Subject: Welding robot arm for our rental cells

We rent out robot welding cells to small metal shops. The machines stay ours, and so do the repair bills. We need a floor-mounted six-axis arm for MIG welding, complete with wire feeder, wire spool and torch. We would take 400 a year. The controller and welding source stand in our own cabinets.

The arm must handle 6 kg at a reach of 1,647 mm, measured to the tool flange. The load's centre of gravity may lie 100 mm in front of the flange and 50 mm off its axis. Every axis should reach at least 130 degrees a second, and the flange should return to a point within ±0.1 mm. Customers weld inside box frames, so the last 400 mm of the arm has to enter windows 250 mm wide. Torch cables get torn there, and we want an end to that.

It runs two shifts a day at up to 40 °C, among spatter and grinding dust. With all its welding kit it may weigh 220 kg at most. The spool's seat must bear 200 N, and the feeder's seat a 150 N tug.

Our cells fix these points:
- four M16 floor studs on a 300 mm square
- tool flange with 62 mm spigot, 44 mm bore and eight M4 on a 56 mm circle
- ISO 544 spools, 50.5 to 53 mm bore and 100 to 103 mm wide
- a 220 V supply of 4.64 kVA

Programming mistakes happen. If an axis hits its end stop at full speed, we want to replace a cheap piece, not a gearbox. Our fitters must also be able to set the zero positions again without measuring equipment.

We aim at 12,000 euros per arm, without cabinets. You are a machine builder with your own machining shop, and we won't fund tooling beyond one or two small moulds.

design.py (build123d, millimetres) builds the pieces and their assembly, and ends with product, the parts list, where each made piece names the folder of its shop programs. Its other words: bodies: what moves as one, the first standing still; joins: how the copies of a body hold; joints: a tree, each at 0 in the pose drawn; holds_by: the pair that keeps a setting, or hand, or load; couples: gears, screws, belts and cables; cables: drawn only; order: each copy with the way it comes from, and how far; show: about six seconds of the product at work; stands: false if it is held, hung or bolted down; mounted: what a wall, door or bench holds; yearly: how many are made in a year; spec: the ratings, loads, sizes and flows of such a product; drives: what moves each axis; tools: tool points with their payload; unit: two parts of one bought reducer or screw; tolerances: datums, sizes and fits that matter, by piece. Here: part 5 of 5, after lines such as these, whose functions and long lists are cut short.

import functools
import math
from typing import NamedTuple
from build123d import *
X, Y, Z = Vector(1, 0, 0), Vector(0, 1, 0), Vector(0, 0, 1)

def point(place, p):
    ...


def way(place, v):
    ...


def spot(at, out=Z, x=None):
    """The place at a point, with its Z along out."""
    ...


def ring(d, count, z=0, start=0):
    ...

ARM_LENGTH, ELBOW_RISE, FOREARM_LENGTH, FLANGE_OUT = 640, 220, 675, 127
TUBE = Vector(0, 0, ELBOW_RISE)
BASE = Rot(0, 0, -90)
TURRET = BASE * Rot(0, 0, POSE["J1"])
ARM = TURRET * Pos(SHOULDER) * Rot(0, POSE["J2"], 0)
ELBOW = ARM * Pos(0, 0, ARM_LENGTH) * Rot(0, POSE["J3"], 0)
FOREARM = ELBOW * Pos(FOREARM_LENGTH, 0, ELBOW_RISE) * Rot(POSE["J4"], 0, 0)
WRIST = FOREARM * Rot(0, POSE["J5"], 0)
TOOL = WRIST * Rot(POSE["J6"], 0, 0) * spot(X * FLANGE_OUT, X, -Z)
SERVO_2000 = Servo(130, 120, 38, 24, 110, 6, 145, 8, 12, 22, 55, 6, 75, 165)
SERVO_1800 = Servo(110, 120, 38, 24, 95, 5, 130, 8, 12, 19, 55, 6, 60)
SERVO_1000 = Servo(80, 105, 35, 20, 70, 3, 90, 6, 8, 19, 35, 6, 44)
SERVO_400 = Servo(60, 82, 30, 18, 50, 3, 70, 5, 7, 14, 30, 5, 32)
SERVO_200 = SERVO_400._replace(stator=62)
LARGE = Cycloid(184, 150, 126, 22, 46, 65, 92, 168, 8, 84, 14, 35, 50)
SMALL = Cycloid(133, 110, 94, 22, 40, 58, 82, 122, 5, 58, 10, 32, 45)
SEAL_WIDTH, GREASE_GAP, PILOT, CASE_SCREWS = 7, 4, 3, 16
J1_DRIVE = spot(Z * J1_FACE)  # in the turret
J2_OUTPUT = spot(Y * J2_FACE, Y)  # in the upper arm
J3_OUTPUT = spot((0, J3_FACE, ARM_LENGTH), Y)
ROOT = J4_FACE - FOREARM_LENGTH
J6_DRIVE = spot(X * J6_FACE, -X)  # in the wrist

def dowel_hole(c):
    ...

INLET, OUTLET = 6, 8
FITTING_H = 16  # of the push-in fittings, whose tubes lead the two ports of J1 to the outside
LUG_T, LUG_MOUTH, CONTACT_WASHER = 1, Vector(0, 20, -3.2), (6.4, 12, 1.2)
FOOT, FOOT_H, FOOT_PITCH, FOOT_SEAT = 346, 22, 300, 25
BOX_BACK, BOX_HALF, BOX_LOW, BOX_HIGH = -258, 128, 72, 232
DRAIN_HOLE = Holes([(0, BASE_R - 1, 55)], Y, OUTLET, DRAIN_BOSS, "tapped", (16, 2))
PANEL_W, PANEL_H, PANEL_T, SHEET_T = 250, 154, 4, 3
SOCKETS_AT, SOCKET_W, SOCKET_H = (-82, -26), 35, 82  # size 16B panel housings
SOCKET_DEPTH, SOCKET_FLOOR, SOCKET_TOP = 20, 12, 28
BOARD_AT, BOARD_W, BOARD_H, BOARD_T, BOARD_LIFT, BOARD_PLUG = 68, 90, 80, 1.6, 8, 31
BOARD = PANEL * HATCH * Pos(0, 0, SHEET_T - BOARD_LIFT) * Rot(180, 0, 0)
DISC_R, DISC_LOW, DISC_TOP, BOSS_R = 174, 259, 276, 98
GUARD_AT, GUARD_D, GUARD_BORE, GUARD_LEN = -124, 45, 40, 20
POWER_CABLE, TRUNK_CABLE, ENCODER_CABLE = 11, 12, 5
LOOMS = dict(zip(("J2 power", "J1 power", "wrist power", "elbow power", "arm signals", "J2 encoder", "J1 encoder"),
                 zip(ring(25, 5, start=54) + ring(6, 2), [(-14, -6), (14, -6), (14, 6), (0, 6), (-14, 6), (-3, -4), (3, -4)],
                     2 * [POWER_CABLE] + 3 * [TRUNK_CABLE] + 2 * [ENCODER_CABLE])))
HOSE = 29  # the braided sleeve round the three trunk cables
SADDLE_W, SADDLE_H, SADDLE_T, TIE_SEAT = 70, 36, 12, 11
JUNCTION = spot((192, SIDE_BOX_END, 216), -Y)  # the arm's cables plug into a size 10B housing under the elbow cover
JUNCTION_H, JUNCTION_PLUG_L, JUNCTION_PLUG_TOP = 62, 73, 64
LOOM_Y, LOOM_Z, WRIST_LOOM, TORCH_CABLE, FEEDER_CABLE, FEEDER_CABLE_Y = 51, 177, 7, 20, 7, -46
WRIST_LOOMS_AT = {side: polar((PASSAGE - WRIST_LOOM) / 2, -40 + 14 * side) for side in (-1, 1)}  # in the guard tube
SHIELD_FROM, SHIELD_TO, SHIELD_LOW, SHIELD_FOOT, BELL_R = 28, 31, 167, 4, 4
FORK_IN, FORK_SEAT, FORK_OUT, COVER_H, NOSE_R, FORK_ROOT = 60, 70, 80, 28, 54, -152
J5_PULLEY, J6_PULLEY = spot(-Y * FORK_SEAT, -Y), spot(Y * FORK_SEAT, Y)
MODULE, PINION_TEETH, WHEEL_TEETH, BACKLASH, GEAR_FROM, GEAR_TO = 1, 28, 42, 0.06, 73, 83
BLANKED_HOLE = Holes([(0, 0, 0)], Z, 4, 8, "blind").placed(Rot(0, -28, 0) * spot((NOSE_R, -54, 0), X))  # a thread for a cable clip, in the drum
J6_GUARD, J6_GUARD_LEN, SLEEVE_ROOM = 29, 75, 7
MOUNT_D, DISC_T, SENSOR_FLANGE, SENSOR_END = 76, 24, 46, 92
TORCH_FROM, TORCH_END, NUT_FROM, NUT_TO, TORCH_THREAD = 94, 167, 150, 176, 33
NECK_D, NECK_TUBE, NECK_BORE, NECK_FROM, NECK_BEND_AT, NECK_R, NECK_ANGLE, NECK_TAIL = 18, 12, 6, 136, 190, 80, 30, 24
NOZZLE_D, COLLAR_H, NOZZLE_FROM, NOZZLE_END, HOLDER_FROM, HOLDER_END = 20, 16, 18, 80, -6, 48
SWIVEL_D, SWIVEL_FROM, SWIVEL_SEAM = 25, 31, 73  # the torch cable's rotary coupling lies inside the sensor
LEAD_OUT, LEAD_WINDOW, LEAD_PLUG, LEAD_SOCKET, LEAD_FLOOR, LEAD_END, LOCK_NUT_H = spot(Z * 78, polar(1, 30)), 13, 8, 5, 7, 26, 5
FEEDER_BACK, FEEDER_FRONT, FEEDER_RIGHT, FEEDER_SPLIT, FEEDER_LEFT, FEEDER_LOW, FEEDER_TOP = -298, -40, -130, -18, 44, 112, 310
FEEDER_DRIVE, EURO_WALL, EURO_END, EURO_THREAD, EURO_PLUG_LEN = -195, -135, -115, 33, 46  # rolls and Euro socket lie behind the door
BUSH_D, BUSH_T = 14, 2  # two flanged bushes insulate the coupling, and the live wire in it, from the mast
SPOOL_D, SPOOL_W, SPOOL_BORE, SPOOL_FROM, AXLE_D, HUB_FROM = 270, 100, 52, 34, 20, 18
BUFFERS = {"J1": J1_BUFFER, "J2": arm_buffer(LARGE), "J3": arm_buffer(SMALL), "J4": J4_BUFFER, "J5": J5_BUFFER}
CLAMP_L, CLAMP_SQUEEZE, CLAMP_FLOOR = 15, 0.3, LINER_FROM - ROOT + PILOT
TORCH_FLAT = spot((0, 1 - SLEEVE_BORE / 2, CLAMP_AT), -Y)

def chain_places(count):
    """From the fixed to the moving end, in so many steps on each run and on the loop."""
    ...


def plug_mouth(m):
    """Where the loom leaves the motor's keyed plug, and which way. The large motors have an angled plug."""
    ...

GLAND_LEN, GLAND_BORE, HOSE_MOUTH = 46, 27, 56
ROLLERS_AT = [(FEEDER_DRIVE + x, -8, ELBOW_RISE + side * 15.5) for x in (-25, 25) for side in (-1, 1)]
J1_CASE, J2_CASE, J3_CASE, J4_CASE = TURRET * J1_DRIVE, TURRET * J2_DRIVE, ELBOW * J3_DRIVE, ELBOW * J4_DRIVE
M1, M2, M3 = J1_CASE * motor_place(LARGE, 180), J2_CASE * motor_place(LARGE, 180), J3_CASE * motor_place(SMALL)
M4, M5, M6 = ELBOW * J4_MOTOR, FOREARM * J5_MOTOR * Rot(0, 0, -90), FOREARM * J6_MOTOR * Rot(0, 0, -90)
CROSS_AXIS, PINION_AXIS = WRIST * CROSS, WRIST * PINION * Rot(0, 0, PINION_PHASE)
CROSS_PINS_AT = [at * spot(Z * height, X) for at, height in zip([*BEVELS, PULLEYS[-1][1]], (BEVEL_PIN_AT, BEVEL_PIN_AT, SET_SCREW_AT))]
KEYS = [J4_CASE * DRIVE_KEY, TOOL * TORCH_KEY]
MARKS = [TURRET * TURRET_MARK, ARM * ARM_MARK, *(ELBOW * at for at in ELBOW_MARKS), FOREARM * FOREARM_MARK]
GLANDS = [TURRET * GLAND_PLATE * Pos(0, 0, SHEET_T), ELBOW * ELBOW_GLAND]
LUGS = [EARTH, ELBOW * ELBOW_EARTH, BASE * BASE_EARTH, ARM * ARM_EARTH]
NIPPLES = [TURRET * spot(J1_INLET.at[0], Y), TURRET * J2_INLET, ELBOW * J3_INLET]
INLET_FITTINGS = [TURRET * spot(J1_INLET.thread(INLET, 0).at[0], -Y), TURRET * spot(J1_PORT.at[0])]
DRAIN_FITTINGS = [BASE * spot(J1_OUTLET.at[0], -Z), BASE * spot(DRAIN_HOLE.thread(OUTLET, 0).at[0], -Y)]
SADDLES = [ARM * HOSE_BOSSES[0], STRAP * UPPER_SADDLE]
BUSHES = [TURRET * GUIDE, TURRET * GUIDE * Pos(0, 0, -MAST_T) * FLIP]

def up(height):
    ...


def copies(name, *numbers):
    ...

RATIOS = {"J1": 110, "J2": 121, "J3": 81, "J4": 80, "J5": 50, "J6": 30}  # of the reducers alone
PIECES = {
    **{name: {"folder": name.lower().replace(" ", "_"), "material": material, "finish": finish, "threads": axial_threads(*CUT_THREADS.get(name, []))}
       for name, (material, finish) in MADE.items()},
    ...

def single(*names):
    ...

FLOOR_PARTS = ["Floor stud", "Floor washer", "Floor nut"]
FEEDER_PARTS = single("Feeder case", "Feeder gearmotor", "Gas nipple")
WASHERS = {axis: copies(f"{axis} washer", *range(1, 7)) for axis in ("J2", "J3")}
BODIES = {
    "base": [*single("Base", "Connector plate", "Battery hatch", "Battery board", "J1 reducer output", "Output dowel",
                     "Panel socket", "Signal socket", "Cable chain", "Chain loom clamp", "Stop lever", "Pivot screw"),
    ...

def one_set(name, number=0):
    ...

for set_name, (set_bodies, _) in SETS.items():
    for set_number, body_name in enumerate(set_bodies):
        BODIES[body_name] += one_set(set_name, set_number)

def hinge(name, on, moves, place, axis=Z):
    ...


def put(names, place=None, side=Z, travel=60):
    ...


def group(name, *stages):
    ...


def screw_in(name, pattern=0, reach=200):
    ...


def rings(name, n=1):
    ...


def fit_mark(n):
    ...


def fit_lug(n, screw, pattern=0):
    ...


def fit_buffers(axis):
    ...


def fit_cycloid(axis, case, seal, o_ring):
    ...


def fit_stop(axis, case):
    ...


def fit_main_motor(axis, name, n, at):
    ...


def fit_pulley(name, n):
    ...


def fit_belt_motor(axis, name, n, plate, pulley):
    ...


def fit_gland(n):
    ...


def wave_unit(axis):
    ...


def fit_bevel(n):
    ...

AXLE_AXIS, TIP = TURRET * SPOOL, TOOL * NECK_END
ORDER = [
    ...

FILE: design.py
    put("Upper arm-1", ARM, -Y, 120), put(WASHERS["J2"], ARM, -Y, 100), screw_in("J2 output screw"), put("J2 end cap-1", ARM, -Y, 80),
    screw_in("J2 grease plug"), *fit_mark(2),
    {"put": ["Hose saddle-1"], "path": [way(ARM, move) for move in (-Z * 60, -Y * 100)]}, screw_in("Tie screw"),
    group("hose bracket", put("Hose bracket-1"), put("Hose saddle-2", SADDLES[1]), screw_in("Saddle screw")),
    {"put": ["@hose bracket"], "path": [way(ARM, move) for move in (Y * 4, (0, 21, 100), (0, 9, 55), (0, 4, 30), -Y * 150)]},
    screw_in("Hose bracket screw"), *fit_lug(4, "Bond screw", 1),
    group("elbow", put("Elbow housing-1"), *fit_mark(3), *fit_mark(4), put("Grease nipple-3", NIPPLES[2]),
          *fit_cycloid("J3", J3_CASE, "Small lip seal-1", "Small O-ring-1"),
          *fit_stop("J3", J3_CASE),
          *fit_main_motor("J3", "J3 motor", 1, M3),
          group("J4 reducer", put(wave_unit("J4")), put("J4 stop pin-1", ELBOW, X), put("J4 drive tube-1", J4_CASE), screw_in("Drive tube screw")),
          put("@J4 reducer", ELBOW, X, 260), screw_in("J4 case screw"),
          put(rings("J4 bearing"), ELBOW, -X), put("J4 circlip-1", ELBOW, -X), put("Parallel key-1", KEYS[0]), *fit_pulley("J4 pulley-1", 2),
          *fit_belt_motor("J4", "J4 motor", 1, 0, "J4 motor pulley-1"), put(single("Elbow loom clamp", "Feeder cable clamp"), ELBOW, -X),
          put("Loom guide-1", ELBOW, -X), screw_in("Loom guide screw")),
    put("@elbow", ARM, Y, 200), put(WASHERS["J3"], ARM, -Y, 100), screw_in("J3 output screw"), put("J3 end cap-1", ARM, -Y, 80),
    screw_in("J3 grease plug"),
    group("forearm", put("Forearm-1"), group("guard", put("J4 guard tube-1"), put("Forearm loom clamp-1", FOREARM, X)),
          put("@guard", FOREARM, -X), *fit_mark(5), *fit_buffers("J4"), put("J5 stop pin-1", FOREARM, Y)),
    put("@forearm", FOREARM, X, 280), screw_in("J4 output screw", reach=460),
    put("Forearm liner-1", FOREARM, X, 460), put("Forearm boot-1", FOREARM, X, 250),
    group("wrist", put("Wrist housing-1"), put("J6 lip seal-1", WRIST, X), put("Blanking screw-1", WRIST, BLANKED_HOLE.out),
          *fit_buffers("J5")),
    put("@wrist", WRIST, X, 140),
    put(wave_unit("J5"), FOREARM, -Y), screw_in("J5 case screw"), screw_in("J5 output screw"),
    put("Gear chamber cap-1", WRIST, Y, 100),
    group("bearing seat", put("Bearing seat-1"), put("Seat shim-1", WRIST, -Y), put(rings("J5 bearing"), WRIST, -Y)),
    group("cross shaft", put("Cross shaft-1"), put(rings("Shaft bearing", 1), WRIST, Y), put("Cross spacer-1", WRIST, Y),
          put(rings("Shaft bearing", 2), WRIST, Y), put("@bearing seat", WRIST, Y), put("Circlip-1", WRIST, -Y), *fit_bevel(1)),
    put("@cross shaft", WRIST, Y), screw_in("Seat screw"),
    group("pinion shaft", put("Pinion shaft-1"), put("Bearing retainer-1", WRIST, -X, 80), put("Pinion shim-2", WRIST, -X, 80),
          put(rings("Flanged bearing"), WRIST, -X, 80), put("Pinion shim-1", WRIST, -X, 80), put("Bearing spacer-1", WRIST, -X, 80),
          put(rings("Shaft bearing", 3), WRIST, -X), put("Cross spacer-2", WRIST, -X), *fit_bevel(2)),
    put("@pinion shaft", WRIST, X, 100), screw_in("Retainer screw"),
    group("J6 reducer", put(wave_unit("J6")), put("Spur wheel-1", WRIST, -X)), put("@J6 reducer", WRIST, X), screw_in("J6 case screw"),
    group("flange", put("Tool flange-1"), put("Flange pin-1", TOOL)), put("@flange", TOOL), screw_in("Flange screw"),
    *fit_pulley("J5 pulley-1", 4), *fit_belt_motor("J5", "Wrist motor", 1, 1, "Wrist motor pulley-1"),
    put("J6 pulley-1", CROSS_AXIS), put("Spring pin-3", CROSS_PINS_AT[2]), *fit_belt_motor("J6", "Wrist motor", 2, 2, "Wrist motor pulley-2"),
    put("Right side cover-1", FOREARM, -Y), screw_in("Right cover screw"), put("Left side cover-1", FOREARM, Y), screw_in("Left cover screw"),
    put("J6 guard tube-1", TOOL, Z, 100), group("disc", put("Insulating disc-1"), put("Flange pin-2", TOOL)), put("@disc", TOOL),
    screw_in("Disc screw"), put("Crash sensor-1", TOOL), screw_in("Sensor screw"),
    # The torch cable is pushed in from behind, coupling first, until that stands out of the sensor and takes the torch body
    group("torch body", put("Torch body-1"), put("Contact socket-1", TOOL, Z, 80),
          group("coupling", put(single("Torch terminal", "Swivel housing")), put("Terminal nut-1", TOOL)), put("@coupling", TOOL, -Z),
          put("Parallel key-2", KEYS[1])),
    put("@torch body", TOOL, Z, 100), put("Torch set screw-1", TOOL * TORCH_FLAT), put("Sensor plug-1", TOOL * LEAD_OUT),
    group("belt cover", put("Right belt cover-1"), put("Feeder cable grommet-1", ELBOW, -X), put("Torch cable grommet-1", ELBOW, Y)),
    put("@belt cover", ELBOW, -Y, 160), put("Left belt cover-1", ELBOW, Y, 160), screw_in("Belt cover screw"),
    put("Elbow motor cap-1", ELBOW, Y, 100), screw_in("Elbow cap screw"),
    put(single("Elbow socket", "Elbow plug"), ELBOW, -Y), screw_in("Elbow socket screw"), *fit_lug(2, "Elbow earth screw"),
    group("elbow cover", put("Elbow cover-1"), *fit_gland(2)), put("@elbow cover", ELBOW, -Y), screw_in("Elbow cover screw"),
    group("connector plate", put("Connector plate-1"), put(single("Panel socket", "Signal socket"), BASE, -X),
          screw_in("Socket screw", 0), screw_in("Socket screw", 1), *fit_lug(1, "Earth screw"),
          *(put(f"Earth {part}-{n}", BASE, -X) for n in (1, 2) for part in ("washer", "nut"))),
    put("@connector plate", BASE, -X), screw_in("Panel screw"),

    group("hatch", put("Battery hatch-1"), put(copies("Standoff", 1, 2, 3, 4), BASE, -X), put("Battery board-1", BASE, X), screw_in("Board screw")),
    put("@hatch", BASE, -X), screw_in("Hatch screw"),
    group("feeder", put(FEEDER_PARTS + BODIES["wire feed"]), put(copies("Feeder insulator", 1, 2, 3, 4), ELBOW, -Z)),
    put("Feeder bracket-1", ELBOW), screw_in("Bracket screw"), put("@feeder", ELBOW, Z, 220), screw_in("Feeder screw"),
    {"put": ["Torch plug-1"], "path": [way(ELBOW, move) for move in (X * 20, Y * 140)]}, put("Feeder door-1", ELBOW, Y, 100),
    put("Spool mast-1", TURRET), screw_in("Mast screw"), put("Spool axle-1", AXLE_AXIS), put("Axle washer-1", AXLE_AXIS, -Z), put("Axle nut-1", AXLE_AXIS, -Z),
    group("spool hub", put("Spool hub-1"), screw_in("Spool drive pin")), put("@spool hub", AXLE_AXIS, Z, 160),
    put("Drag washer-1", AXLE_AXIS), put("Thrust washer-1", AXLE_AXIS), put("Axle nut-2", AXLE_AXIS),
    put("Spool-1", AXLE_AXIS, Z, 160), put("Spool nut-1", AXLE_AXIS),
    *(put(f"Coupling bush-{n}", BUSHES[n - 1], Z, 30) for n in (1, 2)), put("Conduit coupling-1", BUSHES[0]), put("Coupling nut-1", BUSHES[1], Z, 30),
    group("neck", put("Torch neck-1"), put("Neck plug-1", TOOL, -Z), put("Gas O-ring-1", TOOL, -Z), {"put": ["Neck sleeve-1"], "along": "Torch neck-1"},
          *({"put": [name], "along": "Neck sleeve-1"} for name in single("Neck washer", "Neck jacket")),  # all go on before the bend
          *({"put": [name], "along": "Neck jacket-1"} for name in single("Neck nut", "Neck collar")),
          put("Neck pin-1", TOOL, Y) | {"aside": {"Neck nut-1": way(TOOL, Z * 16)}},
          put("Tip holder-1", TIP), put("Contact tip-1", TIP), put(single("Nozzle insulator", "Insulator shell"), TIP, Z, 100), put("Gas nozzle-1", TIP, Z, 100)),
    put("@neck", TOOL, Z, 100),
    # The studs stand in the floor, and the finished robot is lowered onto them
    *({"put": copies(name, n, n + 1), "path": [Z * 60, way(BASE, X * out)]} for name in FLOOR_PARTS for n, out in ((1, -300), (3, 300))),
]
FRAMES = {"base": BASE, "turret": TURRET, "upper arm": ARM, "elbow": ELBOW, "forearm": FOREARM, "wrist": WRIST, "flange": TOOL}


def run(body, *stations):
    """Stations (point, heading) of a cable, in a link's frame."""
    return [[body, point(FRAMES[body], p), way(FRAMES[body], heading).normalized()] for p, heading in stations]


def along(body, place, *heights, sense=1):
    return [[body, point(place, Z * h), way(place, Z * sense)] for h in heights]


def into_plug(body, m, at, aside=0):
    mouth, out = plug_mouth(m)
    return [[body, point(at, mouth + Y * aside), way(at, -out)]]


def cable(d, *runs, finish="black rubber"):
    return {"d": d, "finish": finish, "through": [station for stations in runs for station in stations]}


SOCKET_BACK = BOX_BACK - PANEL_T + SOCKET_DEPTH
CHAIN_DROP = 46  # the looms come down to the chain on this radius
TRUNK = dict(zip(("wrist power", "elbow power", "arm signals"), ring(TRUNK_CABLE + 2, 3, start=30)))  # side by side in the hose


def base_loom(name, socket, at, *runs):
    """From a place on a socket down to the chain's clamp, through the chain, and up through the guard tube's clamp."""
    p, lane, d = LOOMS[name]
    *fixed, end = [BASE * place * Pos(lane) for place in chain_places(4)]
    return cable(d, run("base", ((SOCKET_BACK, at[0] - SOCKETS_AT[socket], at[1]), X)),
                 along("base", fixed[0] * spot((0, -CHAIN_DROP - lane[1], -CHAIN_DROP - lane[1]), Y), 0),
                 *(along("base", place, 0) for place in fixed), along("turret", end, 0),
                 along("turret", TURRET * Pos(p + X * GUARD_AT), DISC_TOP - CLAMP_L, DISC_TOP), *runs)


def trunk_to_hose(name, socket, at, crest):
    return base_loom(name, socket, at, run("turret", (crest, (1, -0.4, -0.4))), along("turret", GLANDS[0] * Pos(TRUNK[name]), -12, GLAND_LEN))


def through_saddle(n):
    return along("upper arm", SADDLES[n - 1] * spot(Z * SADDLE_H / 2, -Y), -SADDLE_T / 2, SADDLE_T / 2)


def to_lug(body, n):
    return along(body, LUGS[n - 1] * spot(LUG_MOUTH, -Y), 0)


def grease_tube(body, d, fittings, *stations):
    return cable(d, along(body, fittings[0], FITTING_H), run(body, *stations), along(body, fittings[1], FITTING_H, sense=-1), finish="white plastic")


def trunk_to_plug(p):
    mouth = JUNCTION * spot((0, -JUNCTION_PLUG_L / 2, (SOCKET_TOP + JUNCTION_PLUG_TOP) / 2), -Y, Z)
    return cable(TRUNK_CABLE, along("elbow", GLANDS[1] * Pos(p), GLAND_LEN, -12, sense=-1), along("elbow", ELBOW * mouth * Pos(p), 0, sense=-1))


def from_junction(u, v):
    return along("elbow", ELBOW * JUNCTION * Pos(u, v), -SOCKET_DEPTH, sense=-1)


def wrist_loom(side):
    """From the elbow's socket across the housing, round the loom guide, and forward through the J4 bore."""
    z, inside = LOOM_Z + side * WRIST_LOOM / 2, Vector(0, WRIST_LOOMS_AT[side].X, WRIST_LOOMS_AT[side].Y)
    return (from_junction(4 - 4 * side, -12)
            + run("elbow", ((165 - 5 * side, -10, z), (-0.6, 1, 0)), ((96, LOOM_Y, z), -X), ((SHIELD_TO, LOOM_Y, z), -X),
                  (TUBE + inside * 0.9 + X * SHIELD_TO, X))
            + run("forearm", (inside + X * (ROOT - PILOT), X), (inside + X * (ROOT + 20), X)))


def reducer_seats(zone, *seats):
    """A pilot's bore and its dowel hole are finished in one set-up. The first seat's floor and bore are the datums."""
    first, place = seats[0]
    return {"general": "ISO 2768-mK", "datums": [point(place, X * (first.output / 2 - 3)), point(place, (first.output / 2, 0, PILOT / 2))],
            "features": [{"at": point(at, p), "d": d, "size": "H7", "position": zone} for c, at in seats
                         for p, d in ((Z * PILOT / 2, c.output), (dowel_hole(c).at[0] - Z * dowel_hole(c).depth / 2, dowel_hole(c).d))]}


product = {
    "name": "Six-axis industrial welding robot arm",
    "yearly": 400,
    "pieces": PIECES,
    "bodies": BODIES,
    "joins": [
        *[[f"Standoff-{n}", "Battery hatch-1", "press"] for n in (1, 2, 3, 4)],
        *[[f"Output dowel-{n}", f"J{n} reducer output-1", "press"] for n in (1, 2, 3)],
        *[[f"Large lip seal-{n}", "Turret-1", "press"] for n in (1, 2)],
        *[[f"Shaft bearing inner ring-{n}", "Cross shaft-1" if n < 3 else "Pinion shaft-1", "press"] for n in (1, 2, 3)],
        *[[f"Spring pin-{n}", name, "press"] for n, name in enumerate(single("Cross shaft", "Pinion shaft", "Cross shaft"), 1)],
        *[[f"{a}-1", f"{b}-1", "press"] for a, b in [
            ("Small lip seal", "Elbow housing"), ("J2 end cap", "Upper arm"), ("J3 end cap", "Upper arm"),
            ("J4 bearing inner ring", "J4 drive tube"), ("J5 bearing inner ring", "Bearing seat"), ("Gear chamber cap", "Wrist housing"),
            ("J6 lip seal", "Wrist housing"), ("Spur wheel", "J6 wave generator"), ("Flange pin", "Tool flange"), ("Neck pin", "Neck collar"),
            ("Contact socket", "Torch body"), ("Flanged bearing inner ring", "Pinion shaft"), ("J4 stop pin", "J4 reducer case"),
            ("J5 stop pin", "Forearm")]],
        *[[f"{a}-1", f"{b}-1", "press"] for a, b in [
            ("Loom clamp", "J1 guard tube"), ("Elbow loom clamp", "Elbow housing"), ("Forearm loom clamp", "J4 guard tube"),
            ("Feeder cable clamp", "Elbow housing"), ("Chain loom clamp", "Cable chain"), ("Forearm liner", "Forearm loom clamp")]],
        ["Flange pin-2", "Insulating disc-1", "press"],
        ["J1 guard tube-1", "Turret-1", "snap"], ["Forearm boot-1", "Forearm-1", "snap"],
        ["V-ring-1", "Turret-1", "press"],  # its bore is 292 when free
        ["Neck collar-1", "Neck jacket-1", "glue"],  # retaining compound for 230 C
        ["J4 guard tube-1", "Forearm-1", "glue"],  # retaining compound, cured with the tube held square in a jig
        ["Neck plug-1", "Torch neck-1", "solder"],  # silver brazed with a flame
        *[[pin, f"Zero mark-{n + 1}", "press"] for n in range(len(MARKS)) for pin in one_set("Mark pin", n)],
        *[[pin, f"{axis} stop block-1", "press"] for axis in ("J2", "J3") for pin in one_set(f"{axis} stop pin")],
        *[[pin, name, "press"] for n, (axis, carrier) in enumerate(zip(BUFFERS, single("Base", "J2 stop block", "J3 stop block", "Forearm", "Wrist housing")))
          for pin, buffer in zip(one_set("Buffer pin", n), one_set(f"{axis} buffer")) for name in (carrier, buffer)],
    ],
    "joints": [
        hinge("J1", "base", "turret", J1_CASE * up(LARGE.length / 2)), hinge("J2", "turret", "upper arm", J2_CASE * up(LARGE.length / 2)),
        hinge("J3", "upper arm", "elbow", J3_CASE * up(SMALL.length / 2)), hinge("J4", "elbow", "forearm", J4_CASE * up(15), -Z),
        hinge("J5", "forearm", "wrist", WRIST, Y), hinge("J6", "wrist", "flange", TOOL * up(-20)),
        hinge("spool", "turret", "spool", AXLE_AXIS * up(SPOOL_FROM)) | {"holds_by": ["Drag washer-1", "Spool hub-1"]},
        *[hinge(name, on, name, at) for name, on, at in [
            ("J1 rotor", "turret", M1), ("J2 rotor", "turret", M2), ("J3 rotor", "elbow", M3), ("J4 input", "elbow", J4_CASE), ("J4 rotor", "elbow", M4),
            ("J5 input", "forearm", FOREARM * J5_PULLEY), ("J5 rotor", "forearm", M5), ("J6 input", "wrist", WRIST * J6_DRIVE),
            ("J6 pinion", "wrist", PINION_AXIS), ("J6 rotor", "forearm", M6),
            ("torch swivel", "flange", TOOL * up(SWIVEL_SEAM - 16)),  # the cable keeps its housing still while J6 turns
            ("J6 cross shaft", "wrist", FOREARM * J6_PULLEY),  # its bearings sit in the forearm, its turns count against the wrist
            ("wire feed", "elbow", ELBOW * spot(ROLLERS_AT[0], Y))]],  # the feeder's own motor turns all four rolls
    ],
    "couples": [
        *[{"follows": f"{axis} rotor", "drive": axis, "ratio": sense * RATIOS[axis],
           "between": single(f"{axis} input pinion", f"{axis} reducer output"), "unit": True}
          for axis, sense in (("J1", 1), ("J2", -1), ("J3", 1))],
        *[{"follows": f"{axis} input", "drive": axis, "ratio": RATIOS[axis],
           "between": single(f"{axis} wave generator", f"{axis} reducer output"), "unit": True}
          for axis in ("J4", "J5", "J6")],
        {"follows": "J4 rotor", "drive": "J4 input", "between": single("J4 motor pulley", "J4 pulley"), "belt": "J4 belt-1"},
        {"follows": "J5 rotor", "drive": "J5 input", "between": single("Wrist motor pulley", "J5 pulley"), "belt": "J5 belt-1"},
        {"follows": "J6 pinion", "drive": "J6 input", "ratio": WHEEL_TEETH / PINION_TEETH, "between": single("Pinion shaft", "Spur wheel")},
        {"follows": "J6 cross shaft", "drive": "J6 pinion", "ratio": -1, "between": copies("Bevel gear", 1, 2)},
        {"follows": "J6 rotor", "drive": "J6 cross shaft", "between": ["Wrist motor pulley-2", "J6 pulley-1"], "belt": "J6 belt-1"},
    ],
    # Rated: motor torque x ratio x efficiency (0.9 cycloidal, 0.7 strain wave); peaks stay under three times that, and under the reducers' limits.
    # J2's motor is stronger than its reducer: the joint has the reducer's rating, and the servo stage's current limit sets the peak.
    "drives": [
        {"joint": "J1", "by": single("Main motor stator", "Main motor rotor"), "rated": 565, "peak": 1600, "speed": 163, "brake": True},
        {"joint": "J2", "by": single("J2 motor stator", "J2 motor rotor"), "rated": 780, "peak": 1800, "speed": 149, "brake": True},
        {"joint": "J3", "by": single("J3 motor stator", "J3 motor rotor"), "rated": 230, "peak": 610, "speed": 223, "brake": True},
        {"joint": "J4", "by": single("J4 motor stator", "J4 motor rotor"), "rated": 95, "peak": 280, "speed": 169, "brake": True},
        {"joint": "J5", "by": single("Wrist motor stator", "Wrist motor rotor"), "rated": 30, "peak": 70, "speed": 270, "brake": True},
        {"joint": "J6", "by": ["Wrist motor stator-2", "Wrist motor rotor-2"], "rated": 19, "peak": 50, "speed": 398, "brake": True, "with": "J5"},
    ],
    "tools": [{"on": "Tool flange-1", "at": TOOL.position, "payload_kg": 6}],
    # Rails, all from the cabinet. Through the power inlet: motor phases 220 V, one servo stage with overload trip each (J1 8 A rated and 24 A for a
    # second, J2 11 and 19 A, on 40 A contacts and 2.5 mm2; J3 5 and 15 A, J4 2.8 and 8.4 A, J5, J6 1.6 and 4.8 A, on 16 A contacts and 1.5, 0.75 and
    # 0.5 mm2); brakes 24 V, 3 A in all, from the brake relays; feeder motor and gas valve 24 V, 4 A, from the welder interface.
    # Through the signal socket, in screened pairs: encoders 5 V, 0.6 A, to their stages' inputs, backed at 3.6 V by the battery board.
    # The crash sensor's contact lies in the safety relay's circuit with the stop buttons: it cuts drive power, drops the brakes and ends the arc.
    # The relay's contactor breaks only the stages' motor supply; their control supply, which feeds the encoders, branches off ahead of it.
    # Three cables run up the arm to the elbow's plug: J3 and J4 with brakes (12 cores); J5 and J6 with brakes, feeder and valve (16); four encoders and
    # the crash sensor (26). Beyond it each motor has one cable, with its encoder pairs screened. Green wires bond the connector plate, the base, the upper
    # arm and the elbow to the earth cores; turret and forearm are bonded by those of their motors, which sit on bare faces.
    # Welding current (to 350 A) and gas come from the cell's welding source, whose lead and hose are clipped to the upper arm's pads on site,
    # and plug into the back of the feeder. Spool, wire guide, feeder and the torch's conductor are each insulated from what carries them.
    "cables": [
        base_loom("J1 power", 0, (-6, 146), into_plug("turret", SERVO_1800, M1, 3)),
        base_loom("J1 encoder", 1, (-10, 170), into_plug("turret", SERVO_1800, M1, -6)),
        *[base_loom(name, socket, at, run("turret", (crest, X - Y), ((-15, -66, 294 + lift), (1, 0, -0.1)), ((40, -63, 296 + lift), X),
                                          ((108 - lift, -44, 350), Z), ((98, 2 * lift - 30, 417), (-0.2, 0.3, 1))),
                    into_plug("turret", SERVO_2000, M2, lift - 3))
          for name, socket, at, crest, lift in (("J2 power", 0, (10, 176), (-89, -19, 312), 0), ("J2 encoder", 1, (6, 176), (-68, -45, 329), 9))],
        trunk_to_hose("wrist power", 0, (-10, 130), (-69, -46, 341)),
        trunk_to_hose("elbow power", 0, (2, 134), (-75, -55, 329)),
        trunk_to_hose("arm signals", 1, (10, 160), (-68, -55, 314)),
        # The three run on in their hose, which is clamped at both ends of each free loop. It leaves the turret's gland on a radius of 90
        cable(HOSE, along("turret", GLANDS[0], HOSE_MOUTH), run("turret", ((52, -266, 336), (1, -0.15, 0.35))),
              run("upper arm", ((0, -236, 44), (0, 0.7, 1))), through_saddle(1), through_saddle(2),
              run("upper arm", ((-9, -180, 447), (-0.48, 0.39, 1)), ((-31, -163, 514), (-0.03, 0.12, 1))),
              run("elbow", ((23, -190, 38), (0.25, -0.15, 0.8)), ((68, -195, 92), (1, 0.05, 0.52))), along("elbow", GLANDS[1], HOSE_MOUTH, sense=-1)),
        *[trunk_to_plug(p) for p in TRUNK.values()],
        cable(9, from_junction(-8, -24),
              run("elbow", ((177, -62, 140), (-0.2, 0.6, -0.8)), ((130, -14, 66), (-0.6, 0.5, -0.6)), ((78, 26, 26), (-1, 0.5, -0.3)), ((50, 75, 4), Y)),
              into_plug("elbow", SERVO_1000, M3)),  # J3
        cable(7, from_junction(6, -24), into_plug("elbow", SERVO_400, M4)),  # J4
        cable(WRIST_LOOM, wrist_loom(1), run("forearm", ((-325, 28, -4), X)), into_plug("forearm", SERVO_200, M5)),  # J5
        cable(WRIST_LOOM, wrist_loom(-1), run("forearm", ((-315, -6, -24), (1, -0.4, 0)), ((-255, -30, -6), (1, 0, 0.3))),
              into_plug("forearm", SERVO_200, M6)),  # J6
        cable(FEEDER_CABLE, from_junction(-10, -10),
              run("elbow", ((172, -76, 190), (-0.5, 1, -0.35)), ((130, -LOOM_Y, 179), -X), ((90, -LOOM_Y, LOOM_Z), -X), ((36, -LOOM_Y, LOOM_Z), -X),
                  ((5, FEEDER_CABLE_Y, LOOM_Z), -X), ((FEEDER_FRONT, FEEDER_CABLE_Y, LOOM_Z), -X))),  # feeder, gas valve and crash sensor
        # The torch cable carries current, gas, wire and the crash sensor's pair. It lies free from the forearm's root to the wrist, and bows out in the fork
        # as J5 bends, to a radius of 68 at the least; only J4 twists it.
        cable(TORCH_CABLE, run("elbow", (TUBE + X * (EURO_END + EURO_PLUG_LEN), X)), run("forearm", (X * ROOT, X), (X * FORK_ROOT, X)),
              run("wrist", (X * (FLANGE_OUT - J6_GUARD_LEN), X)), along("torch swivel", TOOL, SWIVEL_FROM)),
        cable(4, along("flange", TOOL, SWIVEL_FROM, NECK_BEND_AT), along("flange", TIP, -NECK_TAIL, HOLDER_END - 8),
              finish="steel"),  # its spiral liner, which leads the wire on to the contact tip
        cable(5, along("flange", TOOL * LEAD_OUT, LEAD_END),
              run("flange", ((36, 30, 100), (-0.2, 0.3, 1)), ((3, 38, 144), -X), ((-16, 42, 122), -Z),
                  ((-6, 26, SENSOR_END), (0.2, -0.5, -1)))),  # the crash sensor's pair, from the slip rings in a slack loop to the switch box
        # The wire conduit is 2200 long, for ends that come 1720 apart at full stretch; its loop stands behind the elbow
        cable(8, along("turret", BUSHES[0], BUSH_T + 70),
              run("turret", ((-820, 460, 1230), (-1, 0, 1)), ((-1040, 490, 1500), (-0.1, -0.1, 1)), ((-740, 200, 1720), (0.8, -0.5, -0.2))),
              run("elbow", (TUBE + X * (FEEDER_BACK - 14), X))),
        cable(4, along("base", BASE * BOARD * Pos(BOARD_PLUG, 0, 0), BOARD_T),
              run("base", ((BOX_BACK + 50, -30, 146), Y), ((SOCKET_BACK, -SOCKETS_AT[1], 140), -X))),  # encoder back-up; 150 longer, for the hatch
        cable(4, run("base", ((SOCKET_BACK, -SOCKETS_AT[0], 187), X), ((BOX_BACK + 40, 45, 195), -Y), ((BOX_BACK + 10, -6, 175), (-0.3, 0, -1))),
              to_lug("base", 1), finish="green plastic"),  # protective earth
        cable(4, from_junction(4, 8), along("elbow", ELBOW * JUNCTION * Pos(36, 8), -SOCKET_DEPTH), to_lug("elbow", 2), finish="green plastic"),
        cable(4, run("base", ((SOCKET_BACK, 12 - SOCKETS_AT[0], 160), X), ((SOCKET_BACK + 19, 101, 139), -Z)), to_lug("base", 3), finish="green plastic"),
        cable(4, along("upper arm", SADDLES[1] * spot((HOSE / 2 + 2, -SADDLE_T / 2, SADDLE_H / 2), -Y), 0),
              run("upper arm", ((42, -164, 465), (0.2, 0.3, 1)), ((44, -148, 524), (0, 0.2, 1))), to_lug("upper arm", 4), finish="green plastic"),  # it leaves the hose at the saddle
        grease_tube("turret", INLET, INLET_FITTINGS, ((-23, 62, 307), (1, 0.5, -0.5))),
        grease_tube("base", OUTLET, DRAIN_FITTINGS, ((0, 0, DRAIN_HOLE.at[0][2]), Y)),
    ],
    "order": ORDER,
    "tolerances": {"Base": reducer_seats(0.04, (LARGE, J1_DRIVE)),  # the arm is cut on the long-bed machine, which holds less
                   "Upper arm": reducer_seats(0.1, (LARGE, J2_OUTPUT), (SMALL, J3_OUTPUT))},
    "show": [
        {"move": {"J1": -50, "J2": 5, "J3": -45, "J4": 11, "J5": 45, "J6": 15}, "seconds": 1.5},
        {"move": {"J1": -35, "J2": 42, "J3": -42, "J4": -20, "J5": 12, "J6": -60}, "seconds": 1},
        {"move": {"J1": 0, "J2": 26, "J3": -22, "J4": 11, "J5": 8, "J6": 0}, "seconds": 1.2, "steady": True},
        {"move": {"J1": 35, "J2": 42, "J3": -42, "J4": 42, "J5": 12, "J6": 90}, "seconds": 1.2, "steady": True},
        {"move": {"J1": 60, "J2": 20, "J3": -85, "J4": 90, "J5": -60, "J6": 200}, "seconds": 1.2},
        {"move": {"J1": 0, "J2": 0, "J3": 0, "J4": 0, "J5": 0, "J6": 0}, "seconds": 1.5},
    ],
    "stands": False,
    "mounted": ["Base-1", *copies("Floor stud", 1, 2, 3, 4)],
    "spec": {"grams": 181000, "volts": 220, "watts": 4640, "mates": [["Base-1", f"holes {FOOT_PITCH}"], ["Tool flange-1", "PCD 56"]],
             "loads": [{"on": "Spool-1", "newtons": 200, "way": -Z}, {"on": "Feeder case-1", "newtons": 150, "way": -Z}],  # the seats' ratings
             "flows": [{"of": "shielding gas", "bar": 0.2, "in": point(TOOL, Z * TORCH_FROM), "out": point(TIP, (6, 0, NOZZLE_END - 6)), "bore": 1.5}]},
}
